**Background**
Contract electronics makers assemble circuit boards in small and medium batches. They run two shifts, change jobs several times a shift and share each line among many operators. They need a surface-mount pick-and-place machine that stands between the solder-paste printer and the reflow oven. We plan to build 500 a year.

**Goals**
- Place at least 18,000 chips an hour on an ordinary board, within ±0.05 mm.
- Handle parts from 0201 chips to packages 45 mm square, 20 mm tall and 50 g.
- Take boards 60 to 330 mm wide, up to 550 mm long and 3 kg.
- Hold at least 100 tapes of 8 mm. At least 50 must be prepared away from the machine and exchanged by one person within five minutes.

**Constraints**
- Customers keep their electric tape feeders: 11.4 mm wide, 12 mm pitch, about 1 kg each. Reels are 180 mm across and 14.4 mm wide.
- Boards pass from left to right at 900 mm above the floor, with SMEMA signals. Only 5 mm along each board edge is free for handling.
- Floor space is at most 1,650 mm along the line and 2,800 mm across it, with reels loaded.
- Mass is 1,700 kg.
- Supply is three-phase 200 V at 2.2 kW, and air at 0.5 MPa.
- Nobody may reach a moving axis. Electrical equipment follows IEC 60204-1.
- Factory cost is at most 45,000 euros without feeders.
- The maker has turning, grinding, sheet-metal, welding, painting and assembly shops, and mills for work up to 1.3 m long. Its suppliers cover moulding, die, sand and investment casting, forging, extrusion, stamping, thermoforming, springs, circuit boards and motion components.

# The design

**What 18,000 chips an hour asks of the head**

A trip between the front feeders and the board is about 250 mm. At 2 m/s and 20 m/s² it takes 0.25/2 + 2/20 = 0.23 s, so I allow 0.5 s for both ways. A pick takes about 0.1 s, and so does each placement. Four nozzles then need 1.0 s for four parts, or 14,400 an hour, which is too slow. Eight need 1.4 s, or about 20,600. From the rear feeders, 535 mm away, they need 1.65 s, or about 17,500. Equal shares give 18,900, so the busiest tapes belong in front.

The eight stand in one row at 12 mm, the feeders' own pitch, so they can pick from eight neighbouring tapes at once. A second gantry would also reach the rate, but it doubles the dearest mechanisms. One gantry with one head serves the cost aim.

**A gantry that stays square**

The nozzles travel 850 mm in X and 835 mm in Y, which covers the board, both feeder banks and the part camera. Carriage and head weigh an estimated 11 kg, and the whole moving gantry 48 kg.

With the head 456 mm off centre, its inertia of 11 × 20 = 220 N twists the beam with 100 N m. A single Y screw would leave that to guide blocks 156 mm apart. I use a screw and motor on each side, with a magnetic scale beside each rail.

Linear motors would be faster, but their magnet tracks cost more than ball screws, so the cost aim decides for screws of 40 mm lead:

- **Y:** two 4.8 N m servos give 2 × 4.8 × 2π/0.04 × 0.9 = 1,350 N. The gantry needs 48 × 20 = 960 N, and spinning the two screws adds about 300 N. The peak of 4,050 N covers rotors, friction and the uneven load of a head off centre.
- **X:** one 2.4 N m servo gives 340 N, against 220 N for the head and about 60 N for the screw.

Both axes turn their screws at 50 rev/s. Taken as plain bars fixed at one end and supported at the other, the 25 mm Y screw whirls near 75 rev/s and the 20 mm X screw near 60. The usual limit of 80% leaves Y 60, still to be checked at the thread's root, but X only 48, which is a miss. Before release X needs a thicker screw, and its motor's load worked out again.

If control fails at full speed, the gantry brings 96 J, the screws 30 J and the motors 4,050 N × 28 mm = 113 J. That is about 120 J a side before the rotors, and nearly 130 J on the side where the head stands at the end of its travel. Each Y buffer takes 150 J, so this margin is thin. The rotors' share must be added before release, and larger buffers drawn if the sum passes 150 J.

The beam is an aluminium extrusion 1,190 long, 155 high and 100 deep. The X screw lies in a recess between its two rails. With a second moment of 5.8 × 10⁶ mm⁴, the head's inertia bends it 220 × 1,130³/(48 × 70,000 × 5.8 × 10⁶) = 0.016 mm. Steel of the same section would weigh nearly three times as much. Rail seats, datum shoulder and screw seat are milled in one holding, so they stay parallel.

**A casting too big for our mills**

The base must stay still under the gantry's kicks. A welded frame needs many joints and stress relief. At 500 a year a pattern pays, so the base is a ribbed grey-iron sand casting, with two cores forming its ribbed outer sides.

At 1,490 mm it does not fit our mills. Its three working faces are therefore separate ground steel plates: a deck and two Y beds. Each is levelled on jack screws and bedded in 4 to 5 mm of epoxy grout. The beds are 1,476 mm long, so whether our shops can grind and drill them has to be checked. The left Y rail lies against five dowels, and the right one is set parallel to it.

The feet screw into M24 bosses 75 high, the 31 mm flange included. Such a lump would freeze late and could turn porous at the thread, so the mould has a chill under each boss.

**Eight nozzles, 12 mm apart**

Each nozzle has its own tubular linear motor, 11.6 wide. A return spring lifts the nozzle when power fails. It pushes 1.7 N at the top, against 0.6 N of moving weight and 0.5 N of part. At the bottom it pushes 3.9 N, so the motor holds 3.3 N of its rated 5 N.

Eight turning motors would crowd the row, so four each turn two nozzles by belt. The price is that each pair shares one angle.

A laser sensor measures chips during the trip, and an upward camera with a 54 mm field sees the large packages. The largest nozzle has a 7 mm bore and holds π/4 × 7² × 0.08 = 3.1 N at 80 kPa, against 0.5 N for a 50 g part. At an assumed friction of 0.3, that part starts to slide on the nozzle at 0.3 × (3.1 - 0.5) = 0.78 N. Full acceleration on both axes would push it with 0.05 × 28 = 1.4 N, so the controller allows the heaviest parts 8 m/s² on each axis, which makes 0.57 N.

The nozzles stroke 50 mm. A short 25 mm lift carries the whole head, laser included, so tall parts clear the board. Its motor has a holding brake.

**Holding every board at one height**

The front rail is fixed. The rear one slides on two 20 mm shafts, moved by two lead screws that a belt links. Six edge belts carry the board on anodised ledges, which end 5 mm in from the rail.

Clamping from above would let the top face vary with board thickness. Instead the support table lifts two blades, which press the board's edges up under the rails' lips. The top face always stops at 904.5 mm.

A 3 kg board drags with 0.2 × 3 × 9.81 = 5.9 N, and two belt motors give 2 × 0.07/0.0145 = 9.7 N.

**Exchanging 56 feeders in one move**

Each bank has 56 slots. The rear bank is fixed, and the front one rides on a trolley. Reels are wider than the slot pitch, so they rest on bars in two tiers, every second tape in each, with combs between them.

Castors cannot position a pick point. The trolley therefore only rolls in roughly, between tapered guides. Two air cylinders then lift the bank 15 mm onto a round and a diamond pin and clamp it under two bars. They push with 2 × 720 = 1,440 N against about 720 N of bank and feeders. Check valves hold the bank if air fails.

**Thirteen motors, few cables**

Carriage and head carry thirteen small motors. Leads of 2.5 mm, spaced 1 mm apart, would take about 45 mm of the energy chain. It is 63 wide inside, and nine cables and hoses already fill 62. Four amplifier boards therefore ride on the head, fed by one power cable and one bus. One chain runs to the beam and a second to the carriage.

**Making the rest at 500 a year**

- **Covers:** mostly 1.52 mm steel, laser-cut, bent or rolled, and powder-coated, with windows and rear guard of polycarbonate. Press tools would not pay, which serves the cost aim.
- **Head plates, saddles, motor mounts and banks:** milled 6061 aluminium, because their bores and seats need machining anyway.
- **Conveyor rails:** their own 6063 extrusion, sawn, flared at the ends and drilled in a jig.
- **Trolley:** laser-cut steel, tube and bar, welded.
- **Bought:** guides, ball screws, bearings, motors, cameras, sensors, cylinders, feeders and control units.

**Keeping hands out**

The hood is locked and the rear guard has a coded switch. The gap beside the docked trolley is under 9 mm, apart from a notch 38 wide and 61 high on each side that lets the bank's lugs in. Dummy feeders fill empty slots. A light barrier looks along the feeders for one that stands proud. The safety relay brakes the axes, removes the servos' torque and drops two contactors in series.

**Assembly and service**

Feet go on first, then the plates are levelled and grouted. Electrics, dock, conveyor and rear bank follow, then the Y axis, beam and carriage. The head is built on a bench. Covers, hood and trolley come last. In service the head comes off its dowels by four screws, reached from the front once its leads and hoses are unplugged.

**Check against the brief**

- **18,000 chips an hour:** to be tested; estimated at 20,600 from the front bank, 17,500 from the rear and 18,900 in equal shares. A second pick on each trip, where the tapes don't lie side by side, would bring equal shares down to 17,700.
- **±0.05 mm:** to be tested.
- **Parts:** sizes met. Above a placed part 20 mm tall, a carried one of the same height passes with 12 mm to spare and the laser sensor with 8 mm. While a chip is placed beside it, the sensor has only about 6 mm, because the nozzles need up to 2.5 mm of the lift to reach the board. Holding 0201 chips and 50 g parts in motion is to be tested. The large packages need a tray or wide-tape feeders, which aren't in the model yet.
- **Boards:** sizes met, with widths of 50 to 370 and every nozzle reaching the whole of a 550 mm board. Boards over about 440 leave no room for the next to wait inside. Moving 3 kg is to be tested, as the drag rests on an assumed friction of 0.2.
- **Tapes:** met, 112 in all and 56 on the trolley.
- **Five-minute exchange:** missed on a floor with joints, to be tested on a smooth one. The 32 mm castors want a smooth floor. A joint that stops them could tip the trolley, with 720 N of bank and feeders on top, so it needs larger ones before release; their size, their room to swing beside the waste bin and the trolley's stability have to be worked out.
- **Feeders, reels, transport height, SMEMA sockets and board edge:** sizes met, with slots 12 mm apart for 11.4 mm feeders, comb gaps of 16.4 mm for 14.4 mm reels, belts at 900 mm, two sockets, and ledges ending 5 mm in. The feeders' slot, pin, latch and contacts are assumed, and must be matched to the customers' own before release.
- **Floor space:** met without tunnels, 1,470 along the line and about 2,520 across it with reels on both sides. Missed with two tunnels, at 1,430 + 2 × 655 = 2,740 along the line.
- **1,700 kg:** missed, at an estimated 1,870 kg. The casting takes about 1,150 of it, for steadiness. Before release its walls and ribs must lose at least 170 kg, about 15%; what that costs in stiffness has to be worked out.
- **2.2 kW:** to be tested. The gantry motors' ratings add up to 3.75 kW, though they draw that only in bursts.
- **0.5 MPa air:** met for the dock, where each cylinder's two 32 mm pistons push 2 × π/4 × 32² × 0.5 = 800 N before friction.
- **Guarding:** missed on the machine alone. An arm fits through the board openings, 440 × 160 mm in each side, until tunnels or the neighbouring machines shut them. The lug notches beside the trolley also admit fingers. Before release, a coded switch at each opening must hold the axes still until its tunnel or neighbour is in place, and a plate on each trolley side must cover its notch once docked. Even for openings cut to 120 mm high, ISO 13857 asks for 850 mm up to the danger. The head comes within 195 mm of each side wall, so each tunnel would be about 655 long, far over the 180 mm of floor left along the line; within that limit only neighbours can shut the openings. A switch can't tell how closely a neighbour does so, which has to be checked on each line. The rear guard has no lock, so it must be worked out whether the axes stop before a hand gets to them; if not, it needs one.
- **IEC 60204-1:** to be tested.
- **45,000 euros:** not costed, which is due before release. One gantry, ball screws and covers without press tools serve it.

None of the changes due before release is in the model yet: it still has the 32 mm castors and the full-weight casting, and lacks the switches at the board openings and the plates over the lug notches. Two more weak spots remain. The X screw is still 20 mm thick, and the thicker one needs a test at full speed. The rear bank's spent tape collects in a tray over the electrics and must be cleared by hand; how soon it fills, and whether it needs a bin, is still to be worked out.

design.py (build123d, millimetres) builds the pieces and their assembly, and ends with product, the parts list, where each made piece names the folder of its shop programs. Part 1 of 7:

FILE: design.py
"""Surface-mount placer with one gantry, an eight-nozzle head and a docked feeder trolley."""

import functools
import math

from build123d import *


# ---- Stock and fasteners
THIN, SHEET, PLATE, HEAVY, THICK, SLAB, PANE, GUARD_T = 1.21, 1.52, 3.04, 4.76, 6.35, 9.53, 3, 5
BEND = {SHEET: 1.6, PLATE: 3.5, HEAVY: 5, PANE: 5, GUARD_T: 6}  # inside radius by thickness
PITCH = {2: 0.4, 2.5: 0.45, 3: 0.5, 4: 0.7, 5: 0.8, 6: 1, 8: 1.25, 24: 3}
CLEARANCE = {2: 2.4, 2.5: 2.9, 3: 3.4, 4: 4.5, 5: 5.5, 6: 6.6, 8: 9}
COUNTERBORE = {3: 6.5, 4: 8, 5: 10, 6: 11, 8: 15}
CAP_HEAD = {2: (3.8, 1.5), 3: (5.5, 2.5), 4: (7, 3), 5: (8.5, 4), 6: (10, 5), 8: (13, 6)}  # ISO 4762: head, key
BUTTON_HEAD = {4: (7.6, 2.2, 2.5), 5: (9.5, 2.75, 3)}  # ISO 7380: head, height, key
SUNK_HEAD = 2.24  # ISO 10642, in diameters
LEAD_IN, TIGHT, SLIP = 0.5, -0.01, 0.02  # the last two: what a dowel's hole has over its size

# ---- Covers
HALF_WIDTH, FRONT, REAR, HEIGHT = 715, -905, 905, 1440
INSIDE = HALF_WIDTH - SHEET
SKIRT, LOWER_SEAM, UPPER_SEAM, SEAM = 114, 656, 1079, 3
PILLAR, PILLAR_BEND, PILLAR_RETURN = -780, 8, 70
BAY, LOWER_BAY = {-1: -465, 1: 400}, {-1: -456, 1: 400}  # inner edges of the pillars, and of the panels under them
BAY_GUARD, LUG_WAY = {-1: -415, 1: 315}, (38, (736, 797))  # the pillars' flanges shut the bay to 9 beside the trolley, and are notched for its lugs
REAR_BAY = 470
TAIL_TOP, TAIL_BOTTOM = 870, 807  # the leaning rear edge of the lower panels
CORNER = 55
FLARE_LOW, FLARE_HIGH = 969, 1066
CROWN_START, CROWN_RADIUS = -380, 1050
ROOF_TOP, ROOF_FOOT = (-233, 354), (-653, 660)  # the roof's slanted seams
HOOD_END, HOOD_LOW, APRON_EDGE = 362, 1047, (-790, 958)
APRON_NOTCH, WING_END = (-403, 303), -716  # the apron's wings reach down beside the feeders
WINDOW_X, WINDOW_LOW, WINDOW_BACK, WINDOW_LAP = (-604, 308), 1178, -309, 24
PANE_HOLE, CROWN_STUDS, BACK_STUDS = 9, (2, 10, 18, 25), (-420, -148, 124)  # the panes float on weld studs; degrees along the crown, and x
FASCIA_STUDS, WINDOW_RAIL, APRON_STUDS = (1190, 1247, 1272), (1235, -866), [(x, 1065) for x in (-430, -240, -50, 140, 330)]
CHEEK_BACK, CHEEK_TAIL, HOOD_BAR = -620, 34, ((-283, -258), 20)  # the hood's frame
STEP_Y, STEP_Z = -794, 885  # the console's lower face
BOARD_WAY = (-330, 110), (776, 937)
HATCH, HATCH_TOP, HATCH_DEPTH = (-551, -253), 345, 38
FANS, FAN_HOLES = [(24, 501), (-165, 501)], 105  # 120 mm fan pattern
PORTS, PORT = [(426, 585), (-395, 585), (428, 160), (278, 180)], 42
SLOTS = [((557, 632), (214, 355)), ((-658, -601), (293, 357))]
LOWER_SCREWS = [(y, 602) for y in (685, 570, 20, -547, -660)] + [(685, 267), (-660, 267), (572, 156), (-205, 156), (-596, 156)]
MIDDLE_SCREWS = [(-630, 703), (-305, 676), (-372, 980), (-290, 963), (218, 963), (-372, 918), (685, 703)]
STRIP_SCREWS = [(y, 1067) for y in (-592, -292, 8, 308, 608)] + [(-630, 1034), (655, 1034)]
PILLAR_SEAM, JOINT, SIDE_SEAM, PILLAR_FACE_SEAM = -653, 1.6, ((151, 819), 910), (-700, -478)
SEAM_STRAP = (26, (715, 970))
FLARE_SCREW_Y, FLARE_SCREW_X, FLARE_PLATE = -864, (493, 688), (475, -10, 45)
STRIP_Y, STRIP_TOP = (-670, 760), 1110
TUBE, TUBE_Y = (50, 30, 5), (-230, 354)
TAB_SCREW = (-725, 1050)
CONSOLE_SCREWS = [(x, -245) for x in (420, 660)]
REAR_TOP_SCREWS = [(x, 368) for x in (-600, -200, 200, 600)]
EAR_X, EAR_Z, EAR = 600, 1050, (80, 15)  # the rear strip's screws, and its ears' width and length under them
EAR_SCREWS = [(x, EAR_Z) for x in (-EAR_X, EAR_X)]
GUARD_HALF, GUARD_AXIS, GUARD_HINGES, GUARD_OPENS, GUARD_HANDLE = 478, 1100, (-300, 300), 100, (0, 730)  # the rear guard swings up
GUARD_SWITCH, GUARD_TARGET, SWITCH_HOLES, REAR_STOP = (486, 800), (455, 800), [(0, -20), (0, 20)], (600, 1150)
DOOR_SCREWS = [(x, v) for x in (-495, 495) for v in (60, 485)]
GLAND_AT, INLETS = (600, 130), [(600, v) for v in (200, 270, 340)]  # mains, air and two SMEMA sockets on the rear flange
EARTH_Y, EARTH_Z, STUD_LONG = 825, (570, 760, 1250), 14  # earth studs
ROOF_EARTH, CONSOLE_EARTH, DOOR_EARTH, HOOD_EARTH = (575, 1140), (-790, 1200), (-420, 250), [(-640, -230), (-640, -270)]
REAR_WINDOW = (-450, 450), (1170, 1340)
PANE_SCREWS = [(x, z + s * WINDOW_LAP / 2) for x in (-440, 0, 440) for z, s in zip(REAR_WINDOW[1], (-1, 1))]
STEP_SCREWS = [(480, 893), (673, 893)]
SOCKETS = [(399, 936), (399, 901)]
BUTTON_Z, BUTTON_X, STOP_X = 1117, (420, 470, 520), 593
ISOLATOR = (637, 719)
MONITOR, MONITOR_AT, MONITOR_FACE = (360, 278, 45), (567, 1319), -980
MONITOR_KNOB = (-123, 24, 8)
VESA, MOUNT_HOLES = 75, [(567, 1205), (567, 1255)]  # VESA 75
MONITOR_WAY = (MONITOR_AT[0], sum(z for _, z in MOUNT_HOLES) / 2)
TOWER_AT, TOWER_TIERS = (620, 50), (380, 422, 464, 506)
HANDLE_AT, HANDLE_SPAN = (-188, 1161), 160
HINGE_Y, HINGE_Z, HINGE_X, HOOD_OPENS = -234, 1446, (-560, 260), 50
HINGE_HOLES = {1: [(-20, 17), (20, 17)], -1: [(-20, -36), (20, -36)]}
STRUT_X, STRUT_FOOT, STRUT_HEAD = -699, (-480, 1155), (-385, 1376)  # the lever grows from 110 shut to 163 open
STRUT_PAD, TOWER_PAD = 70, (140, 22.3)
HOOD_REST, HOOD_SWITCH = (-692, -715), (-692, -665)

# ---- Base and feet
BASE_BOTTOM, PARTING, DECK, RAIL_SEAT = 135, 655, 680, 1020
# No mill here takes the casting, so it stays raw. Its three seats are ground plates, levelled to each other on jack screws and bedded in over 4 of epoxy grout
SEATS = {  # top, thickness, the casting's top, and the lengths of bolts and jack screws
    "deck": (DECK, 12.3, 663, 30, 16), "bed": (RAIL_SEAT, 18.7, 997, 35, 20)}
DECK_BOLTS, BED_BOLTS, JACK_BESIDE = [(x, y) for x in (-370, 20, 420) for y in (-310, -40, 240)], [(x, y) for x in (586, 692) for y in (-620, -310, 0, 280, 630)], 30
WEB_IN, WEB_OUT, BASE_END, BED = 535, 560, 745, (-380, 330)
DRAFT, POCKET_DRAFT, CORE_PRINT = 1.1, 1.6, 120
FLANGE_TOP, FOOT_BOSS, FOOT_BOSS_WIDE, SHELF_RIB, TOP_FLANGE = 166, 210, 50, (593, 611), 977
FEET = [(x, y) for y in (-695, 695) for x in (-635, 635)]
FOOT_D, FOOT_PAD, FOOT_DISC, FOOT_CAP, FOOT_BOLT_CIRCLE, STUD_D = 146, 3, 16, 36, 112, 36

# ---- Gantry
HEAD_X, HEAD_Y, HEAD_REACH = -50, -150, 100  # where the nozzle row waits
BEAM_Y = HEAD_Y + HEAD_REACH
X_TRAVEL, Y_TRAVEL, LIFT_STROKE, NOZZLE_STROKE = (-456, 394), (-450, 385), 25, 50  # Y runs 25 past both pick lines
# Cellular urethane buffers (diameter, length, stud), struck end on. A runaway at 2 m/s under full thrust brings 135 J to each Y buffer, which takes 150 J in 28,
# and 50 J to an X buffer, which takes 55 J in 16. Rails, screws and scales run on for that stroke.
END_BUFFERS, OVERRUN = {"Y": (50, 40, 8), "X": (40, 25, 6)}, {"Y": 30, "X": 17.5}
GUIDES = {  # profile rails to ISO 12090
    25: dict(rail=(23, 22), block=(48, 84, 40), gap=5.5, holes=(35, 35), screw=6, depth=8, sink=9),
    15: dict(rail=(15, 15), block=(34, 61, 28), gap=4.3, holes=(26, 26), screw=4, depth=6, sink=5),
    12: dict(rail=(12, 8), block=(27, 35, 13), gap=3, holes=(15, 20), screw=3, depth=4, sink=4)}
DRIVES = {  # ball screw, bearing pair, coupling and servo of each axis; the Y servo's flange is FF115 to IEC 60072
    "Y": dict(screw=25, lead=40, length=1025, nut=(47, 100, 12), nut_holes=(26, 17), nut_screw=6, bearing=(15, 35, 22), end=12, lock=(22, 13), coupling=(44, 40, 90), tip=62,
              flange=100, pilot=95, circle=115, bolt=8, shaft=(19, 55), motor=160, mount=122, axis=52, wall=14, pocket=32, floor=38, feet=[(45, -20), (45, 20), (90, -20), (90, 20)], foot=8, cap=19, cap_screw=4, cap_t=HEAVY),
    "X": dict(screw=20, lead=40, length=1020, nut=(40, 90, 10), nut_holes=(22, 14), nut_screw=5, bearing=(15, 35, 22), end=12, lock=(22, 13), coupling=(44, 40, 90), tip=62,
              flange=80, pilot=70, circle=90, bolt=6, shaft=(19, 35), motor=112, mount=104, axis=52, wall=13, pocket=25, floor=32, feet=[(42, -13), (42, 13), (76, -13), (76, 13)], foot=6, cap=19, cap_screw=4, cap_t=HEAVY),
    "ZA": dict(screw=8, lead=2, length=75, nut=(16, 25, 5), nut_holes=(10, 7), nut_screw=3, bearing=(6, 17, 12), end=5, lock=(9.5, 7), coupling=(19, 22, 46), tip=32,
               flange=40, pilot=30, circle=46, bolt=4, shaft=(8, 25), motor=105, mount=60, axis=44, wall=8, pocket=11, floor=16, feet=[(24, 0), (43, 0)], foot=4, cap=10.5, cap_screw=3, cap_t=PLATE)}
Y_RAIL_X, Y_SCREW_X, Y_MOUNT, Y_SCALE_X = 565, 655, 535, 602
Y_SCREW_Z = RAIL_SEAT + DRIVES["Y"]["axis"]
SADDLE, SADDLE_Y, Y_BLOCKS = (60, 45), (-70, 170), (-28, 128)
SADDLE_Z = RAIL_SEAT + GUIDES[25]["block"][2]
Y_RAIL = tuple(t + HEAD_REACH + y + s * OVERRUN["Y"] for t, y, s in zip(Y_TRAVEL, SADDLE_Y, (-1, 1)))
DATUM, DATUM_PROUD = (6, 16), 4  # the row of dowels that the left Y rail is laid against; the right one is set parallel to it
Y_STOP, Y_STOP_AT, Y_STOP_BOLTS = (50, 40, 85), (572, 1085), [(x, y) for x in (-15, 15) for y in (10, 30)]
RAIL_PITCH, BEARING_NIP = 60, 0.2  # the thrust bearings stand this proud, so that their caps clamp them
Y_RAIL_HOLES, X_RAIL_HOLES = [RAIL_PITCH * k for k in range(-9, 10)], [RAIL_PITCH * k for k in range(-8, 9)]
BEAM_BOLTS, BEAM_DOWELS = [(x, y) for x in (-15, 15) for y in (22, 78)], [(0, 12), (0, 88)]
LUG_T, LUG_SINK, LUG_BOLTS = 20, 6.5, [(x, 1074) for x in (-18, 0, 18)]
READER_BOLTS, READER_TOP = [(-12, 1072), (12, 1072)], 1080
BEAM_HALF, BEAM_DEPTH, BEAM_LOW, BEAM_TOP = Y_RAIL_X + SADDLE[0] / 2, 100, SADDLE_Z + SADDLE[1], 1260
X_SCREW_Y, X_SCREW_Z, X_MOUNT, X_RAIL_Z, X_BLOCKS = 14, 1185, 482, (1128, 1242), (-32, 32)
RECESS_HALF, RECESS = 42, X_SCREW_Y + DRIVES["X"]["axis"]
X_RAIL = tuple(t + b + s * (GUIDES[15]["block"][1] / 2 + OVERRUN["X"]) for t, b, s in zip(X_TRAVEL, X_BLOCKS, (-1, 1)))
X_DATUM, X_BUFFER_AT, STRIKER = 2, (4, 1082), (40, 52, 40)  # the lower X rail's shoulder; the X buffers stand on the saddles
TAIL_T, TAIL_FOOT, TAIL_BEARING, TAIL_FLOAT = 20, 32, (15, 32, 9), 3  # 6002; its outer ring slides as the screw grows, 0.25 at 20 K
BUFFER = (24, 25)
TRAY, TRAY_X, TRAY_SCREWS = (84, 18, 3), -648, (Y_MOUNT - DRIVES["Y"]["length"] - TAIL_T / 2, Y_MOUNT + 13)  # the Y chain's trough
TROUGH_X, TROUGH_SCREWS = (-500, 560), (-480, -260, -50, 545)  # the X chain's
CLAMP_WIDE, CLAMP_HOLES, CABLE_RISE = 76, [(-25, -14), (25, -14)], 11  # the chain ends
LINK_PITCH, LINK_WALL, END_LINKS, CHAIN_BENDS = 30, 6, 2, {"Y": -330, "X": 380}  # the energy chains, and where they turn from beam and head
TRAY_CLAMP, ANCHOR_CLAMPS, BRACKET_CLAMP, LOOP_Y = 510, (-8, -530), 12, 66
ANCHOR_SCREWS = [(-575, 35), (-575, 75)]

# ---- Head: x and y from the middle of the nozzle row, z from the floor
NOZZLES, NOZZLE_PITCH, TIP = 8, 12, 957  # one feeder pitch; a part 25 tall passes over another
NOZZLE_X = [(k - (NOZZLES - 1) / 2) * NOZZLE_PITCH for k in range(NOZZLES)]
TURN_X, TURN_Y = [x + NOZZLE_PITCH / 2 for x in NOZZLE_X[::2]], -28.2  # for a belt of 95 teeth
CARRIAGE_X, CARRIAGE_Y, CARRIAGE_Z = (-62, 118), (60, 72), (1035, 1330)
HOUSING_BOLTS = [(x, X_SCREW_Z + z) for x in (-11, 11) for z in (-18, 18)]
X_READER_BOLTS, BRACKET_BOLTS, CAMERA_BOLTS = [(-12, 1272), (12, 1272)], [(-25, 1318), (25, 1318)], [(100, 1044), (100, 1064)]
LIFT_RAIL_X, LIFT_RAIL, LIFT_BLOCKS, LIFT_BUFFER = 46, (1040, 1285), (1090, 1250), 1062
LIFT_RAIL_HOLES = [25 * (k + 0.5) for k in range(-5, 5)]
LIFT_HALF, LIFT_Y, LIFT_Z = 62, (37, 47), (1040, 1280)
HEAD_HALF, HEAD_PLATE_Y, HEAD_BOLTS = 60, (27, LIFT_Y[0]), [(x, z) for x in (-50, 50) for z in (1068, 1251)]  # the head comes off whole, by four screws that are reached from the front
HEAD_DOWELS, BLOCK_DOWELS = [(-24, 1068), (24, 1262)], [(-30, 1010), (30, 1010)]
CAMERA_X, CAMERA_WIDE, CAMERA_LOW = 75, 26, 975  # in line with the nozzles, so that it sees every pick point of both banks
ZA_AT, ZA_MOUNT, ZA_LUG = (92, 16), 1155, (1112, 1136)
ZA_LUG_BOLTS = [(ZA_AT[0] + x, 1129) for x in (-14, 14)]
BLOCK_Z, BLOCK_BOLTS = (990, 1030), [(x, z) for x in (-48, 48) for z in (1000, 1020)]
SPINDLE_BEARING, SPLINE_D, SPLINE_Z = (7, 11, 3), 4, (982, 1130)  # MR117
PULLEY_D, PINION_D, PULLEY_TOP, TURN_BELT = 9.8, 4.9, 1038, (1033, 1036)  # 32 and 16 teeth of 1 mm pitch
TURN_HOLES = [(-8, -8), (8, 8)]
SLEEVE_Z, SLEEVE_PILOT, FORCER_Z, FORCER_BOLTS = (1116, 1138), 6, (1140, 1230), (1148, 1222)
MAGNET_D, AIR_GAP, ROD_BUSH = 6, 0.5, (6.1, 6)  # a plain bush (bore, length) in the motor's top end keeps the rod off the coils as the head accelerates
HOLDER_Z, SHANK_D = (970, 988), 5
SPRING, SPRING_COILS, SPRING_FREE = (0.4, 5.3), 50, 118  # guided by the spline; 1.7 N at the top and 3.9 N at the bottom, against 0.6 N of weight
LASER_Z, LASER_HALF, LASER_GAP, LASER_BRIDGE, LASER_BOLTS = (933, 967), (64, 88), 110, 8, [(-40, 32), (40, 32)]
POSTS, POST_LENGTH = [(x, z) for x in (-55, 55) for z in (1055, 1272)], 50
AMP_SIZE, AMP_Z, AMP_T, AMP_GAP = (110, 150), 1165, 1.6, 15
AMP_HOLES = [(x, z) for x in (-50, 50) for z in (-70, 70)]
PLUG_X, BUS_X = (-33, -11, 11, 33), (-18, 18)
VALVE_BOLTS, SENSOR_BOLTS = [(-30, 1288), (30, 1288)], [(CAMERA_X - 5, 1020), (CAMERA_X + 7, 1020)]

# ---- Conveyor and work area
TRANSPORT, BOARD_EDGE, BOARD, WIDTHS = 900, -300, (330, 250, 1.6), (50, 370)  # SMEMA transport height
CONVEYOR_X, RAIL_WEB, RAIL_Z, LIP = (-HALF_WIDTH, HALF_WIDTH), 10, (846, 907), 2.5
EDGE_ROOM, RAIL_FLARE = 5, (3.5, 10)  # SMEMA: nothing under the board reaches further than 5 from a rail, and each end leads in by 3.5 over 10
WHEEL_D, BELT_T, BELT_Y, DRIVEN_X, IDLER_X = 28, 1, (1.7, 4.2), (-232, -198, 302), (-698, 268, 698)
WHEEL_Z = TRANSPORT - BELT_T - WHEEL_D / 2
STATIONS, BELT_SPANS = [(a + b) / 2 for a, b in zip(DRIVEN_X, IDLER_X)], [abs(a - b) for a, b in zip(DRIVEN_X, IDLER_X)]
CLAMPED = RAIL_Z[1] - LIP - BOARD[2]  # the board's underside, lifted against the rails' lips
THINNEST, BLADE_LONG, BLADE_FOOT, BLADE_REST = 0.3, 420, 20, TRANSPORT - 0.4
BLADE_TRAVEL = (round(BLADE_REST - CLAMPED, 2), round(BOARD[2] - THINNEST, 2))
EYE_X, EYE_BOLTS = (-270, 210, 660), [(-6, 857), (6, 857)]  # a board sensor at the end of each station
BELT_MOTOR_HOLES, LEDGE_HOLES = [(-11.5, -11.5), (11.5, 11.5)], (-150, 150)  # NEMA 11
BANK_X = -50
LINK_SPAN = (566 - 32) * 3 / 2  # a belt of 566 teeth on two pulleys of 32; the play in the stands' feet sets its tension
STAND_X, STAND, STAND_FOOT = (BANK_X - LINK_SPAN / 2, BANK_X + LINK_SPAN / 2), (60, 15, 195), 70
STAND_BOLTS, RAIL_BOLTS = [(-18, 45), (18, 45)], [(-15, 857), (15, 857)]
GUIDE_D, GUIDE_Z, WIDTH_SCREW_Z, SLIDER_T, WIDTH_LEAD = 20, 735, 800, 40, 4
FRONT_STAND = BOARD_EDGE - RAIL_WEB
REAR_STAND = BOARD_EDGE + WIDTHS[1] + RAIL_WEB + SLIDER_T + STAND_FOOT
NEMA17 = [(x, z) for x in (-15.5, 15.5) for z in (-15.5, 15.5)]
TABLE, TABLE_AT, TABLE_TRAVEL = (640, 380, THICK), (BANK_X, -115), (790, 825)
TABLE_Z = TABLE_TRAVEL[1] - BLADE_TRAVEL[1]
TABLE_TOP = TABLE_Z + TABLE[2]
TABLE_POSTS = [(x, y) for x in (-230, 230) for y in (-110, 110)]
JACK_HOLES = [(x, y) for x in (-36, 36) for y in (-20, 20)]
PINS = [(x, y) for x in (-5, 100, 205) for y in (-235, -115)]
FINGER_D, FINGER_Z, STOPPER_BOLTS, STOPPER_STROKE = 5, TRANSPORT + 2, [(-10, 873), (10, 873)], 8
BOARD_STOP = STATIONS[1] + BLADE_LONG / 2 + 0.5  # the board stops at the blades' end, so the shortest one is clamped over its whole length
STOPPER_X = BOARD_STOP + FINGER_D / 2
PART_CAMERA, SERVICE_X, SERVICE_TOP = (BANK_X, 248), (-250, 135), 874
SERVICE_FEET, SERVICE_BOLTS = [(x, -58) for x in (-60, 0, 60)], [(-60, 20), (60, 20)]
MAGNET_SPOTS = SERVICE_BOLTS + [(0, -20)]

# ---- Feeder banks and trolley
SLOT_COUNT, SLOT_PITCH, SLOT = 56, 12, (6.5, 5)
SLOT_X = [(k - (SLOT_COUNT - 1) / 2) * SLOT_PITCH for k in range(SLOT_COUNT)]
BANK, BANK_Z, NOSES, FENCE_T, PIN_Z = (700, 295, 25), 790, (-405, 340), 20, 30
BANK_BOLTS, BANK_END_BOLTS, FENCE_BOLTS = [(x, y) for x in (-342, 342) for y in (-75, -155)], (-35, -115, -235), (-300, -100, 100, 300)
ARM_FEET, FENCE_TOP, FEEDER_SOCKET, SOCKET_BOLTS = (56, 78), 45, (680, 20), (-330, 0, 330)
LATCH_GROOVE = (-283, 8, 4)  # under the bank's tail, for the feeders' clamp levers: place, width, depth
DUCT_GAP, DUCT_SPOTS = 22, [(x, z) for x in (-341, 341) for z in (-15, 30)]  # spent tape runs down behind the fence
# The dock: the trolley rolls in between two guides to their stops, its bank 15 low. Two cylinders lift the bank off it, onto two pins, and clamp it under two bars:
# 1600 N against 720 N of weight. The floor may be 5 high or low. x is from the middle of the bank
BANK_LUG, LUG_Y, ARM_X, PAD_BOLTS = (44, 20), (-270, -20), 375, [(362, -50), (362, -90)]
BANK_DROP, DOCK_STROKE, BANK_POST, BANK_FLOAT = 15, 25, (12, 40), 1.5
DOCK_X, DOCK_PIN, DOCK_BAR, DOCK_PLUG_Y = 400, (380, -600), (34, 156, 24), -475
DOCK_RAM, DOCK_RAM_Y, DOCK_GUIDE_Z, DOCK_FOOT, DOCK_FEET = (38, 98, 95), -610, 570, ((-376, -330), 25), [(-12, -343), (12, -343)]
REEL, REEL_TIERS = (180, 14.4, 13), [(-880, 440), (-1020, 275)]  # EIA-481 reel for 8 mm tape
BAR_D, CRADLE_ANGLE, TAPE_BARS = 16, 25, [(-868, 642), (-856, 550)]
COMB_Z, COMB_Y, COMB_PLAY = (-5, -60), (-20, 95, 123.5), 1  # two combs keep each tier's reels upright; from the reels' axis
REAR_TIERS, WASTE_HOLE = [(985, 480), (1125, 315)], (155, (-690, -432))
TRAY_Z, TRAY_Y, RUNNER_X, RUNNER_Z, CASTOR_Y = 140, (-1072, -420), (-250, 250), (42, 49.94), (-990, -695, -450)  # the last pair keeps it up when undocked
GRIP, GRIP_AT, GRIP_Z = (50, 80, 3), -850, (680, 875)
PUSH_BAR, PUSH_BOLTS, BIN_RAIL = ((-106, 33), 20), [(-13, 0), (13, 0)], 45  # x from the middle of the left grip
BIN, BIN_X, BIN_FRONT, BIN_Z, PULL, PULL_AT = (378, 580, 92), -29, -1000, 43, (116, 38), (-16, 54)
SPLICE_AT = (-1208, 250)

# ---- Control shelf: name: place and size of each unit
SHELF_Y, SHELF_BOLTS = (345, 740), [(x, y) for x in (-582, 582) for y in (430, 610)]
UNITS = {
    "Computer": ([(-320, 540)], (360, 300, 180)), "Y amplifier": ([(-70, 490), (40, 490)], (90, 190, 170)), "X amplifier": ([(145, 490)], (70, 190, 150)),
    "Stepper driver": ([(245, 490)], (70, 190, 130)), "Head supply": ([(350, 490)], (85, 190, 120)), "Logic supply": ([(460, 490)], (70, 190, 110)),
    "Breaker": ([(330, 668)], (70, 80, 90)), "Contactor": ([(262, 668), (200, 668)], (55, 80, 90)), "Safety relay": ([(100, 668)], (70, 80, 110)), "Air regulator": ([(450, 668)], (55, 80, 150)),
    "Earth bar": ([(0, 668)], (70, 80, 60)), "Motion supply": ([(-88, 668)], (85, 80, 130)), "Dump valve": ([(394, 668)], (40, 80, 100)), "Blow-off regulator": ([(501, 668)], (40, 80, 80))}
LID_Z, LID_BOLTS = 590, [(BANK_X + x, 312) for x in (-300, -100, 100, 300)]  # the tray over the shelf
PUMP_AT, PUMP = (-620, -405), (100, 230, 190)


# ---- Features. A spot is (y, z) on axis "x", (x, z) on axis "y" and (x, y) on axis "z".
ADD, CUT = Mode.ADD, Mode.SUBTRACT
MIDDLE = [(0, 0)]
ON_FACE = (Align.CENTER, Align.CENTER, Align.MIN)
_features = []


def piece(make):
    """Builds a piece once, and keeps its holes and threads with it."""
    @functools.cache
    def built(*sizes):
        _features.clear()
        part = make(*sizes)
        part.features = list(_features)
        return part
    return functools.wraps(make)(built)


def point(axis, spot, t):
    u, v = spot[:2]
    return Vector({"x": (t, u, v), "y": (u, t, v), "z": (u, v, t)}[axis])


def way(axis, sign=1):
    return point(axis, (0, 0), math.copysign(1, sign))


def both(half):
    return (-half, half)


def around(middle, size):
    return (middle - size / 2, middle + size / 2)


def square(u, v=None):
    return [(a, b) for a in both(u) for b in both(v or u)]


def shifted(spots, origins):
    return [(u + a, v + b) for a, b in origins for u, v in spots]


def ring_of(count, diameter, start=0):
    return [(diameter / 2 * math.cos(a), diameter / 2 * math.sin(a)) for a in (math.radians(start + 360 * k / count) for k in range(count))]


def box_outline(us, vs, radius=0):
    return [(us[0], vs[0], radius), (us[1], vs[0], radius), (us[1], vs[1], radius), (us[0], vs[1], radius)]


def place(origin, z=(0, 0, 1), x=None):
    return Plane(Vector(origin), x_dir=x, z_dir=z).location


def facing(axis, spots, t, sign):
    """Places on a face at t, their z pointing out of it."""
    return [place(point(axis, spot, t), way(axis, sign), way("y" if axis == "x" else "x")) for spot in spots]


def edges_of(axis, corners, t, closed=True):
    """Lines through the corners; a third number rounds that corner."""
    spots, parts = [point(axis, corner, t) for corner in corners], []
    for k, (corner, here) in enumerate(zip(corners, spots)):
        if len(corner) < 3 or not corner[2]:
            parts.append((here, here, None))
            continue
        back, on = (spots[k - 1] - here).normalized(), (spots[(k + 1) % len(spots)] - here).normalized()
        half = math.radians(back.get_angle(on)) / 2
        start, end = (here + d * corner[2] / math.tan(half) for d in (back, on))
        parts.append((start, end, Edge.make_three_point_arc(start, here + (back + on).normalized() * corner[2] * (1 / math.sin(half) - 1), end)))
    edges = []
    for k, (_, end, arc) in enumerate(parts):
        edges += [arc] if arc else []
        start = parts[(k + 1) % len(parts)][0]
        if (closed or k + 1 < len(parts)) and (start - end).length > 1e-6:
            edges.append(Edge.make_line(end, start))
    return edges


def sketch(axis, corners, t):
    return Face(Wire(edges_of(axis, corners, t)))


def prism(axis, corners, a, b, mode=ADD):
    return extrude(sketch(axis, corners, a), abs(b - a), dir=way(axis, b - a), mode=mode)


def prisms(axis, outlines, a, b, mode=ADD):
    return extrude([sketch(axis, corners, a) for corners in outlines], abs(b - a), dir=way(axis, b - a), mode=mode)


def block(xs, ys, zs, mode=ADD):
    with Locations((sum(xs) / 2, sum(ys) / 2, sum(zs) / 2)):
        Box(*(abs(b - a) for a, b in (xs, ys, zs)), mode=mode)


def rod(d, axis, spots, a, b, mode=ADD):
    with Locations(*facing(axis, spots, a, b - a)):
        Cylinder(d / 2, abs(b - a), align=ON_FACE, mode=mode)


def hexagon(flats, a, b, mode=ADD):
    prism("z", ring_of(6, flats / math.cos(math.pi / 6)), a, b, mode)


def turned(profile, axis="z"):
    """Revolves a list of (radius, position along the axis)."""
    _features.append(dict(kind="profile", points=profile))
    section = sketch("y", profile if axis == "z" else [(t, r) for r, t in profile], 0)
    revolve(section, Axis.Z if axis == "z" else Axis.X)


def note(kind, d, axis, spots, a, b, **more):
    _features.extend(dict(kind=kind, d=d, at=tuple(point(axis, s, a)), along=tuple(way(axis, b - a)), depth=abs(b - a), **more) for s in spots)


def drill(d, axis, spots, a, b, through=True):
    rod(d, axis, spots, a, b, CUT)
    note("drill", d, axis, spots, a, b, through=through)


def counterbore(d, axis, spots, a, b):
    rod(d, axis, spots, a, b, CUT)
    note("counterbore", d, axis, spots, a, b, through=False)


def clear(size, axis, spots, a, b, sink=0):
    """Clearance holes for screws, counterbored by sink."""
    drill(CLEARANCE[size], axis, spots, a, b)
    if sink:
        counterbore(COUNTERBORE[size], axis, spots, a, a + math.copysign(sink, b - a))


def countersink(size, axis, spots, a, b):
    rod(CLEARANCE[size], axis, spots, a, b, CUT)
    with Locations(*facing(axis, spots, a, b - a)):
        Cone(SUNK_HEAD * size / 2, size / 2, (SUNK_HEAD - 1) * size / 2, align=ON_FACE, mode=CUT)
    note("drill", CLEARANCE[size], axis, spots, a, b, through=True, countersink=round(SUNK_HEAD * size, 2))


def tap(size, axis, spots, a, b, through=False, pitch=None):
    """Tapped holes; a blind one is drilled three pitches deeper."""
    pitch = pitch or PITCH[size]
    rod(size, axis, spots, a, b, CUT)
    if not through:
        rod(size - pitch, axis, spots, b, b + math.copysign(3 * pitch, b - a), CUT)
    note("tap", size, axis, spots, a, b, through=through, pitch=pitch)


def seat(d, axis, spots, a, b, through=False, lead=LEAD_IN):
    """Reamed or bored holes with a lead-in."""
    rod(d, axis, spots, a, b, CUT)
    with Locations(*facing(axis, spots, a, b - a)):
        Cone(d / 2 + lead, d / 2, lead, align=ON_FACE, mode=CUT)
    note("seat", d, axis, spots, a, b, through=through, lead=lead)


def dowel_hole(d, axis, spots, a, b, through=False):
    """Reamed holes; a blind one is drilled a little deeper."""
    rod(d, axis, spots, a, b, CUT)
    if not through:
        rod(round(d - 0.2, 1), axis, spots, b, b + math.copysign(0.5, b - a), CUT)
    note("dowel", d, axis, spots, a, b, through=through)


def stud(size, axis, a, b, pitch=None):
    rod(size, axis, MIDDLE, a, b)
    note("stud", size, axis, MIDDLE, a, b, pitch=pitch or PITCH[size])


def fold_lines(corners, t):
    """Both faces of a folded sheet: the one through the corners, and the one t to their left. A third number is that bend's inside radius."""
    spots, near, far = [Vector(*c[:2]) for c in corners], [], []
    runs = [(b - a).normalized() for a, b in zip(spots, spots[1:])]
    for k, here in enumerate(spots):
        before, after = runs[max(k - 1, 0)], runs[min(k, len(runs) - 1)]
        left = Vector(-before.Y - after.Y, before.X + after.X) / (1 + before.dot(after))
        turn = before.cross(after).Z
        inside = corners[k][2] if len(corners[k]) > 2 else BEND[t]
        radii = (0, 0) if abs(turn) < 1e-9 else (inside + t, inside) if turn > 0 else (inside, inside + t)
        near.append((here.X, here.Y, radii[0]))
        far.append((here.X + left.X * t, here.Y + left.Y * t, radii[1]))
    return near, far


def folded(axis, corners, a, b, t=SHEET, mode=ADD):
    near, far = fold_lines(corners, t)
    return prism(axis, near + far[::-1], a, b, mode)


def skin(axis, corners, a, b, keep, t=SHEET):
    """A rolled sheet, trimmed to the solid keep with edges square to its face."""
    near, far = (edges_of(axis, line, a, closed=False) for line in fold_lines(corners, t))
    for edge, inner in zip(near, far):
        whole = Face.extrude(edge, way(axis, b - a) * abs(b - a))
        for face in (whole & keep or Compound([])).faces():
            inward = inner @ 0.5 - edge @ 0.5
            add(Solid.thicken(face, math.copysign(t, face.normal_at().dot(inward))))


def handed(corners, side):
    """A right-hand fold line, or its left-hand twin."""
    return corners if side > 0 else [(-c[0], *c[1:]) for c in corners[::-1]]


def belt_loop(axis, wheels, a, b, t):
    """A closed belt round wheels (u, v, radius), listed anticlockwise."""
    def hull(more):
        spans = []
        for (u, v, r), (p, q, s) in zip(wheels, wheels[1:] + wheels[:1]):
            spans.append(math.atan2(q - v, p - u) - math.acos((r - s) / math.hypot(p - u, q - v)))
        on = lambda w, angle: point(axis, (w[0] + (w[2] + more) * math.cos(angle), w[1] + (w[2] + more) * math.sin(angle)), a)
        edges = []
        for k, wheel in enumerate(wheels):
            wrap = (spans[k] - spans[k - 1]) % math.tau
            edges.append(Edge.make_three_point_arc(*(on(wheel, spans[k - 1] + wrap * f) for f in (0, 0.5, 1))))
            edges.append(Edge.make_line(on(wheel, spans[k]), on(wheels[(k + 1) % len(wheels)], spans[k])))
        return Wire(edges)
    extrude(Face(hull(t), [hull(0)]), abs(b - a), dir=way(axis, b - a))


# ---- Standard parts
@piece
def make_cap_screw(d, length):
    head, key = CAP_HEAD[d]
    with BuildPart() as screw:
        rod(head, "z", MIDDLE, 0, d)
        rod(d, "z", MIDDLE, 0, -length)
        hexagon(key, d, 0.45 * d, CUT)
    screw.part.standard = f"ISO4762 M{d}x{length}"
    return screw.part


@piece
def make_button_screw(d, length):
    head, high, key = BUTTON_HEAD[d]
    with BuildPart() as screw:
        turned([(0, -length), (d / 2, -length), (d / 2, 0), (head / 2, 0), (head / 2, 0.15 * high), (0.42 * head, 0.55 * high), (0.22 * head, high), (0, high)])
        hexagon(key, high, 0.4 * high, CUT)
    screw.part.standard = f"ISO7380 M{d}x{length}"
    return screw.part


@piece
def make_sunk_screw(d, length):
    with BuildPart() as screw:
        turned([(0, -length), (d / 2, -length), (d / 2, (1 - SUNK_HEAD) * d / 2), (SUNK_HEAD * d / 2, 0), (0, 0)])
        hexagon(0.6 * d, 0, -0.4 * d, CUT)
    screw.part.standard = f"ISO10642 M{d}x{length}"
    return screw.part


@piece
def make_set_screw(d, length):
    with BuildPart() as screw:
        rod(d, "z", MIDDLE, 0, -length)
        hexagon(d / 2, 0, -0.4 * d, CUT)
    screw.part.standard = f"ISO4026 M{d}x{length}"
    return screw.part


@piece
def make_nut(standard, d, flats, high):
    with BuildPart() as nut:
        hexagon(flats, 0, high)
        rod(d, "z", MIDDLE, 0, high, CUT)
    nut.part.standard = f"{standard} M{d}"
    return nut.part


CLINCH_HOLE = 6.4


@piece
def make_clinch_nut():
    with BuildPart() as nut:
        turned([(2.5, -0.9), (CLINCH_HOLE / 2, -0.9), (CLINCH_HOLE / 2, 0), (4.35, 0), (4.35, 2), (2.5, 2)])
    nut.part.standard = "CLINCH M5"
    return nut.part


@piece
def make_ring(bore, outside, width):
    with BuildPart() as ring:
        rod(outside, "z", MIDDLE, 0, width)
        rod(bore, "z", MIDDLE, 0, width, CUT)
    return ring.part


def make_inner_ring(bore, outside, width):
    return make_ring(bore, bore + 0.36 * (outside - bore), width)


def make_outer_ring(bore, outside, width):
    return make_ring(bore + 0.36 * (outside - bore) + 0.1, outside, width)


@piece
def make_ring_nut(d, pitch=1):
    with BuildPart() as nut:
        hexagon(d + 5, 0, 4)
        tap(d, "z", MIDDLE, 0, 4, True, pitch)
    return nut.part


@piece
def make_spacer(size, flats, length):
    with BuildPart() as spacer:
        hexagon(flats, 0, length)
        stud(size, "z", 0, -2 * size)
        tap(size, "z", MIDDLE, length, length - 2.5 * size)
    return spacer.part


@piece
def make_buffer():
    with BuildPart() as buffer:
        rod(BUFFER[0], "z", MIDDLE, 0, BUFFER[1])
        clear(6, "z", MIDDLE, BUFFER[1], 0, BUFFER[1] - 12)
    return buffer.part


@piece
def make_end_buffer(axis):
    d, long, size = END_BUFFERS[axis]
    with BuildPart() as buffer:
        rod(d, "z", MIDDLE, 0, long)
        chamfer(buffer.edges().group_by(Axis.Z)[-1], 3)
        stud(size, "z", 0, -1.5 * size)
    return buffer.part


@piece
def make_dowel(d, length):
    with BuildPart() as pin:
        rod(d, "z", MIDDLE, 0, length)
        chamfer(pin.edges().filter_by(GeomType.CIRCLE), d / 10)
    pin.part.standard = f"ISO2338 {d}x{length}"
    return pin.part


@piece
def make_weld_stud(length):
    with BuildPart() as pin:
        rod(7, "z", MIDDLE, -0.03, 1)  # its flange and the weld's collar
        stud(4, "z", 1, length)
    return pin.part


@piece
def make_flange_nut():
    with BuildPart() as nut:
        rod(14, "z", MIDDLE, 0, 1)
        hexagon(7, 1, 4.5)
        tap(4, "z", MIDDLE, 0, 4.5, True)
    return nut.part


# ---- Covers, built about the middle of the floor. side is -1 on the left and 1 on the right.
TAIL = Plane((0, TAIL_BOTTOM, SKIRT), x_dir=(1, 0, 0), z_dir=(0, TAIL_TOP - TAIL_BOTTOM, LOWER_SEAM - SKIRT))  # z runs up the leaning rear face
FLARE_SLOPE = (FLARE_HIGH - FLARE_LOW) / (PILLAR - FRONT)
CROWN_ANGLE = math.radians(36)
CROWN_KNEE = CROWN_START - CROWN_RADIUS * math.tan(CROWN_ANGLE / 2)
CROWN_END = (CROWN_KNEE - 400 * math.cos(CROWN_ANGLE), HEIGHT - 400 * math.sin(CROWN_ANGLE))
WELD_GAP = 0.15
ABOVE_SEAM, BELOW_SEAM = UPPER_SEAM + SEAM / 2, UPPER_SEAM - SEAM / 2
SHOULDER = HEIGHT - 5  # where the roof's slanted seams turn upright


def solid(axis, corners, a, b):
    return Solid.extrude(sketch(axis, corners, a), way(axis, b - a) * abs(b - a))


def crown(depth, back, t):
    """The fold line of a sheet that lies depth under the hood's top."""
    knee = CROWN_KNEE + depth * math.tan(CROWN_ANGLE / 2)
    return [(back, HEIGHT - depth), (knee, HEIGHT - depth, CROWN_RADIUS - depth - t), (knee + CROWN_END[0] - CROWN_KNEE, CROWN_END[1] - depth)]


def under_crown(depth, rest):
    _, knee, end = crown(depth, 0, 0)
    return [*rest, knee, end]


def plan_inside(side, inner_x, back):
    """The plan of a top or flare that lies inside a rounded front corner."""
    inset = SHEET + WELD_GAP
    return [(inner_x, back), (inner_x, FRONT + inset), (side * (HALF_WIDTH - inset), FRONT + inset, CORNER - inset), (side * (HALF_WIDTH - inset), back)]


def front_corner(side, inner_x, back):
    return handed([(side * inner_x, FRONT), (HALF_WIDTH, FRONT, CORNER - SHEET), (HALF_WIDTH, back)], side)


def pillar_corner(side, edges, back):
    bay = side * edges[side]
    return handed([(side * BAY_GUARD[side], PILLAR + PILLAR_RETURN), (bay, PILLAR + PILLAR_RETURN), (bay, PILLAR), (HALF_WIDTH, PILLAR, PILLAR_BEND), (HALF_WIDTH, back)], side)


@piece
def make_lower_panel(side):
    outer, inner, top = side * HALF_WIDTH, side * INSIDE, LOWER_SEAM - SEAM / 2
    with BuildPart() as panel:
        folded("z", pillar_corner(side, LOWER_BAY, 760), SKIRT, top)
        flange = folded("z", handed([(HALF_WIDTH, -200), (HALF_WIDTH, 0, PILLAR_BEND), (REAR_BAY, 0)], side), -50, 620, mode=Mode.PRIVATE)
        add(TAIL * flange & solid("z", box_outline(both(1000), both(1000)), SKIRT, top))
        with Locations(TAIL.location):
            rod(CLINCH_HOLE, "y", [s for s in DOOR_SCREWS if s[0] * side > 0], 0, -SHEET, CUT)
            if side > 0:
                rod(20.3, "y", [GLAND_AT], 0, -SHEET, CUT)
                rod(22.3, "y", INLETS, 0, -SHEET, CUT)
        clear(5, "x", LOWER_SCREWS, outer, inner)
        if side < 0:
            edge = HATCH[1] + BEND[SHEET] + SHEET
            block((outer, inner), (HATCH[0], edge), (SKIRT, HATCH_TOP), CUT)
            block((outer, inner), (edge, edge + 2), (HATCH_TOP - 3, HATCH_TOP), CUT)
            folded("z", [(outer, edge), (outer, HATCH[1]), (outer + HATCH_DEPTH, HATCH[1])], SKIRT, HATCH_TOP - 3)
            drill(PORT, "x", PORTS, outer, inner)
            prisms("x", [box_outline(ys, zs, 2) for ys, zs in SLOTS], outer, inner, CUT)
            drill(114, "x", FANS, outer, inner)
            clear(4, "x", shifted(square(FAN_HOLES / 2), FANS), outer, inner)
        else:
            prisms("x", [box_outline(around(y, 150), around(z, 8), 4) for y in (-90, 90) for z in range(420, 560, 20)], outer, inner, CUT)  # air inlet
    return panel.part


@piece
def make_pillar(side):
    outer, inner, low, back = side * HALF_WIDTH, side * INSIDE, LOWER_SEAM + SEAM / 2, PILLAR_SEAM - JOINT / 2
    waist = FLARE_LOW - WELD_GAP if side < 0 else STEP_Z - 2
    step = PILLAR - 3 if side < 0 else STEP_Y
    relief = PILLAR + PILLAR_BEND + SHEET + 2
    profile = [(0, waist), (relief, waist), (relief, waist + 2), (step, waist + 2), (step, FLARE_LOW + (PILLAR - step) * FLARE_SLOPE), (FRONT - 5, FLARE_HIGH + 5 * FLARE_SLOPE), (FRONT - 5, BELOW_SEAM), (0, BELOW_SEAM)]
    with BuildPart() as pillar:
        folded("z", pillar_corner(side, BAY, back), low, waist)
        skin("z", front_corner(side, BAY[-1] - SEAM if side < 0 else HOOD_END + SEAM, back), waist, BELOW_SEAM, solid("x", profile, -800, 800))
        guard, edge = PILLAR + PILLAR_RETURN, BAY_GUARD[side]
        block((edge, edge + side * LUG_WAY[0]), around(guard, 2 * SHEET + 1), LUG_WAY[1], CUT)
        if side > 0:
            block((edge, BAY[side] - 4), (guard, guard + SHEET), (waist, APRON_EDGE[1]))
            clear(5, "x", [TAB_SCREW], outer, inner)
            drill(22.3, "y", [ISOLATOR], PILLAR, PILLAR + SHEET)
        else:
            block(PILLAR_FACE_SEAM, (PILLAR, PILLAR + SHEET), around(STEP_Z, JOINT), CUT)  # the seam is a slit
    return pillar.part


@piece
def make_middle_panel(side):
    outer, inner = side * HALF_WIDTH, side * INSIDE
    with BuildPart() as panel:
        folded("z", handed([(HALF_WIDTH, PILLAR_SEAM + JOINT / 2), (HALF_WIDTH, REAR, CORNER - SHEET), (REAR_BAY, REAR)], side), LOWER_SEAM + SEAM / 2, BELOW_SEAM)
        prism("x", box_outline(*BOARD_WAY, 3), outer, inner, CUT)
        block((outer, inner), SIDE_SEAM[0], around(SIDE_SEAM[1], JOINT), CUT)  # the seam is a slit
        clear(5, "x", MIDDLE_SCREWS + STRIP_SCREWS, outer, inner)
        clear(5, "y", [(side * EAR_X, EAR_Z)], REAR, REAR - SHEET)
        if side > 0:
            clear(4, "y", shifted(SWITCH_HOLES, [GUARD_SWITCH]), REAR, REAR - SHEET)
    return panel.part


@piece
def make_seam_strap():  # welded behind the seam between pillar and panel
    wide, heights = SEAM_STRAP
    with BuildPart() as strap:
        prism("x", box_outline(around(PILLAR_SEAM, wide), heights, 3), *both(SHEET / 2))
    return strap.part


def on_flare(x, depth=0):
    """A place on the sloping faces over the pillars, on the line of their screws; its z points outward."""
    outward = Vector(0, -FLARE_SLOPE, -1).normalized()
    return place(Vector(x, FLARE_SCREW_Y, FLARE_LOW + (PILLAR - FLARE_SCREW_Y) * FLARE_SLOPE) - outward * depth, outward, (1, 0, 0))


def flare_holes(side):
    with Locations(on_flare(0)):
        rod(CLEARANCE[5], "z", [(side * x, 0) for x in FLARE_SCREW_X], 1, -SHEET - 1, CUT)


@piece
def make_flare_plate():  # y runs down the slope
    inner, top, low = FLARE_PLATE
    with BuildPart() as plate:
        prism("z", [(inner, top, 5), (HALF_WIDTH - 10, top), (INSIDE, 17), (INSIDE, low), (inner, low, 5)], *both(THICK / 2))
        tap(5, "z", [(x, 0) for x in FLARE_SCREW_X], *both(THICK / 2), True)
    return plate.part


@piece
def make_flare():
    with BuildPart() as flare:
        skin("x", [(FRONT, FLARE_HIGH), (PILLAR, FLARE_LOW)], -HALF_WIDTH, 0, solid("z", plan_inside(-1, BAY[-1] - SEAM, 0), 0, HEIGHT))
        flare_holes(-1)
    return flare.part


@piece
def make_console_apron():
    knee = (STEP_Y, FLARE_LOW + (PILLAR - STEP_Y) * FLARE_SLOPE)
    with BuildPart() as apron:
        skin("x", [(FRONT, FLARE_HIGH), knee, (STEP_Y, STEP_Z)], 0, HALF_WIDTH, solid("z", plan_inside(1, HOOD_END + SEAM, 0), 0, HEIGHT))
        flare_holes(1)
        clear(5, "y", STEP_SCREWS, STEP_Y, STEP_Y + SHEET)
        drill(16.2, "y", SOCKETS, STEP_Y, STEP_Y + SHEET)
    return apron.part


@piece
def make_apron_bar():
    face = STEP_Y + SHEET
    with BuildPart() as bar:
        block((425, 700), (face, face + 16), (STEP_Z - 2, STEP_Z + 18))
        tap(5, "y", STEP_SCREWS, face, face + 16, True)
    return bar.part


ROOF_Y = (ROOF_TOP[0] + 1, ROOF_TOP[1] - 1)


@piece
def make_roof():
    with BuildPart() as roof:
        prism("z", box_outline(both(INSIDE), ROOF_Y), HEIGHT - SHEET, HEIGHT)
        clear(5, "z", hinge_spots(1), HEIGHT, HEIGHT - SHEET)
        drill(22.3, "z", [TOWER_AT], HEIGHT, HEIGHT - SHEET)
    return roof.part


@piece
def make_roof_side():
    front, rear = ROOF_Y
    with BuildPart() as side:
        prism("x", [(ROOF_FOOT[0] + 1, ABOVE_SEAM), (ROOF_FOOT[1] - 1, ABOVE_SEAM), (rear, SHOULDER), (rear, HEIGHT), (front, HEIGHT), (front, SHOULDER)], *both(SHEET / 2))
    return side.part


def hinge_spots(leaf):
    return shifted(HINGE_HOLES[leaf], [(x, HINGE_Y) for x in HINGE_X])


@piece
def make_roof_strip():
    with BuildPart() as strip:
        prism("x", [(STRIP_Y[0], RAIL_SEAT), (STRIP_Y[1], RAIL_SEAT), (STRIP_Y[1], STRIP_TOP, 5), (-600, STRIP_TOP, 5), (STRIP_Y[0], RAIL_SEAT + 30, 5)], *both(THICK / 2))
        tap(5, "x", STRIP_SCREWS, *both(THICK / 2), True)
    return strip.part


@piece
def make_roof_tube(rear):
    wide, high, wall = TUBE
    y, top = TUBE_Y[rear], HEIGHT - SHEET
    with BuildPart() as tube:
        prism("x", box_outline(around(y, wide), (top - high, top), wall + 1), *both(INSIDE - 4))
        prism("x", box_outline(around(y, wide - 2 * wall), (top - high + wall, top - wall), 1), *both(INSIDE), CUT)
        tap(5, "z", REAR_TOP_SCREWS if rear else hinge_spots(1) + CONSOLE_SCREWS, top, top - wall, True)
    return tube.part

def shoulder_profile():
    """The side view of hood and console."""
    top, foot = ROOF_TOP[0] - 2, ROOF_FOOT[0] - 2
    return solid("x", under_crown(0, [(CROWN_END[0], ABOVE_SEAM), (foot, ABOVE_SEAM), (top, SHOULDER), (top, HEIGHT)]), -800, 800)


@piece
def make_hood_wall():
    with BuildPart() as wall:
        skin("z", front_corner(-1, HOOD_END, 0), ABOVE_SEAM, HEIGHT + 1, shoulder_profile())
        block((BAY[-1], HOOD_END), (FRONT, FRONT + SHEET), (HOOD_LOW, ABOVE_SEAM))
        prism("y", box_outline(WINDOW_X, (WINDOW_LOW, HEIGHT), 4), FRONT, FRONT + SHEET, CUT)
        clear(5, "y", handle_spots(), FRONT, FRONT + SHEET)
    return wall.part


def handle_spots():
    return [(x, HANDLE_AT[1] - 4) for x in around(HANDLE_AT[0], HANDLE_SPAN)]


@piece
def make_hood_top():
    back = ROOF_TOP[0] - 2
    keep = solid("z", plan_inside(-1, HOOD_END, 0), 0, HEIGHT + 1) - solid("z", box_outline(WINDOW_X, (FRONT - 20, WINDOW_BACK), 4), 0, HEIGHT + 1)
    with BuildPart() as top:
        skin("x", crown(0, back, SHEET), -HALF_WIDTH, HALF_WIDTH, keep)
        clear(5, "z", hinge_spots(-1), HEIGHT, HEIGHT - SHEET)
    return top.part


def on_crown(x, angle):
    """A place on the inside of the hood's top, its z pointing inward."""
    inward = Vector(0, math.sin(math.radians(angle)), -math.cos(math.radians(angle)))
    return place(Vector(x, CROWN_START, HEIGHT - CROWN_RADIUS) - inward * (CROWN_RADIUS - SHEET), inward, (1, 0, 0))


PANE_X, PANE_STUD_X = ([x + s * lap for x, s in zip(WINDOW_X, (-1, 1))] for lap in (WINDOW_LAP, WINDOW_LAP / 2))
WINDOW_STUDS = [on_crown(x, angle) for x in PANE_STUD_X for angle in CROWN_STUDS] + facing("z", [(x, WINDOW_BACK + WINDOW_LAP / 2) for x in BACK_STUDS], HEIGHT - SHEET, -1)
FASCIA_SPOTS = [(x, z) for z in FASCIA_STUDS for x in PANE_STUD_X]


@piece
def make_hood_window():
    with BuildPart() as window:
        skin("x", crown(SHEET, WINDOW_BACK + WINDOW_LAP, PANE), *PANE_X, solid("y", box_outline(both(800), (0, 1500)), FRONT + SHEET + PANE + WELD_GAP, 0), PANE)
        with Locations(*WINDOW_STUDS):
            Cylinder(PANE_HOLE / 2, 4 * PANE, mode=CUT)
    return window.part


@piece
def make_window_rail():  # carries the window's front edge and backs the fascia
    (low, back), face, radius = WINDOW_RAIL, FRONT + SHEET + PANE, CROWN_RADIUS - SHEET - PANE
    under = [(y, HEIGHT - CROWN_RADIUS + math.sqrt(radius ** 2 - (y - CROWN_START) ** 2)) for y in (back, face)]
    with BuildPart() as rail:
        folded("x", [*under, (face, low)], *PANE_X, PLATE)
        clear(4, "y", FASCIA_SPOTS[2:], face, face + PLATE)
    return rail.part


@piece
def make_hood_fascia():
    with BuildPart() as fascia:
        block(PANE_X, (FRONT + SHEET, FRONT + SHEET + PANE), (WINDOW_LOW - 10, 1298))
        drill(PANE_HOLE, "y", FASCIA_SPOTS, FRONT + SHEET, FRONT + SHEET + PANE)
    return fascia.part


@piece
def make_hood_apron():
    face, knee = FRONT + SHEET, HOOD_LOW - 2
    slope = Vector(APRON_EDGE[0] - face, APRON_EDGE[1] - knee)
    edge, tip = Vector(*APRON_EDGE), Vector(face, knee) + slope * (WING_END - face) / slope.X
    across = Vector(-slope.Y, slope.X).normalized() * 2 * PANE
    with BuildPart() as apron:
        folded("x", [(face, HOOD_LOW + 32), (face, knee), (tip.X, tip.Y)], BAY[-1] + 1, HOOD_END - 1, PANE)
        prism("x", [(corner.X, corner.Y) for corner in (edge - across, edge + slope - across, edge + slope + across, edge + across)], *APRON_NOTCH, CUT)
        drill(PANE_HOLE, "y", APRON_STUDS, face, face + PANE)
    return apron.part


@piece
def make_cheek():  # its tail runs back under the top, clear of the head
    def below(depth):
        return solid("x", under_crown(depth, [(CROWN_END[0], ABOVE_SEAM), (0, ABOVE_SEAM), (0, HEIGHT - depth)]), 0, PLATE)
    with BuildPart() as cheek:
        add(below(SHEET + WELD_GAP))
        block((0, PLATE), (FRONT + SHEET, HOOD_BAR[0][1]), (0, HEIGHT), Mode.INTERSECT)
        add(below(CHEEK_TAIL) & solid("x", box_outline((CHEEK_BACK, 0), (0, HEIGHT)), 0, PLATE), mode=CUT)
    return cheek.part


@piece
def make_hood_bar():  # carries the hinges, and the gas spring's torque to the far side
    (ys, high), top = HOOD_BAR, HEIGHT - SHEET
    with BuildPart() as bar:
        block((WELD_GAP - INSIDE, HOOD_END - PLATE), ys, (top - high, top))
        tap(5, "z", hinge_spots(-1), top, top - 10)
    return bar.part


@piece
def make_pad(d, bore=0):  # spreads a pin's or the tower's load over the sheet
    with BuildPart() as pad:
        rod(d, "z", MIDDLE, 0, PLATE)
        if bore:
            drill(bore, "z", MIDDLE, PLATE, 0)
    return pad.part


@piece
def make_earth_stud():
    with BuildPart() as earth:
        rod(18, "z", MIDDLE, 0, 2.5)  # boss, toothed washer and lug
        hexagon(8, 2.5, 7)
        rod(5, "z", MIDDLE, 7, STUD_LONG)
    return earth.part


@piece
def make_hood_striker():  # rests on the buffer, and is held down by the hood switch's lock
    rest = RAIL_SEAT + BUFFER[1]
    with BuildPart() as striker:
        folded("y", [(-INSIDE, ABOVE_SEAM + 35), (-INSIDE, rest), (HOOD_REST[0] + 14, rest)], HOOD_REST[1] - 14, HOOD_REST[1] + 30, PLATE)
        block(around(HOOD_REST[0] + 0.5, 27), (HOOD_REST[1] + 30, HOOD_SWITCH[1] + 20), (rest, rest + PLATE))
    return striker.part
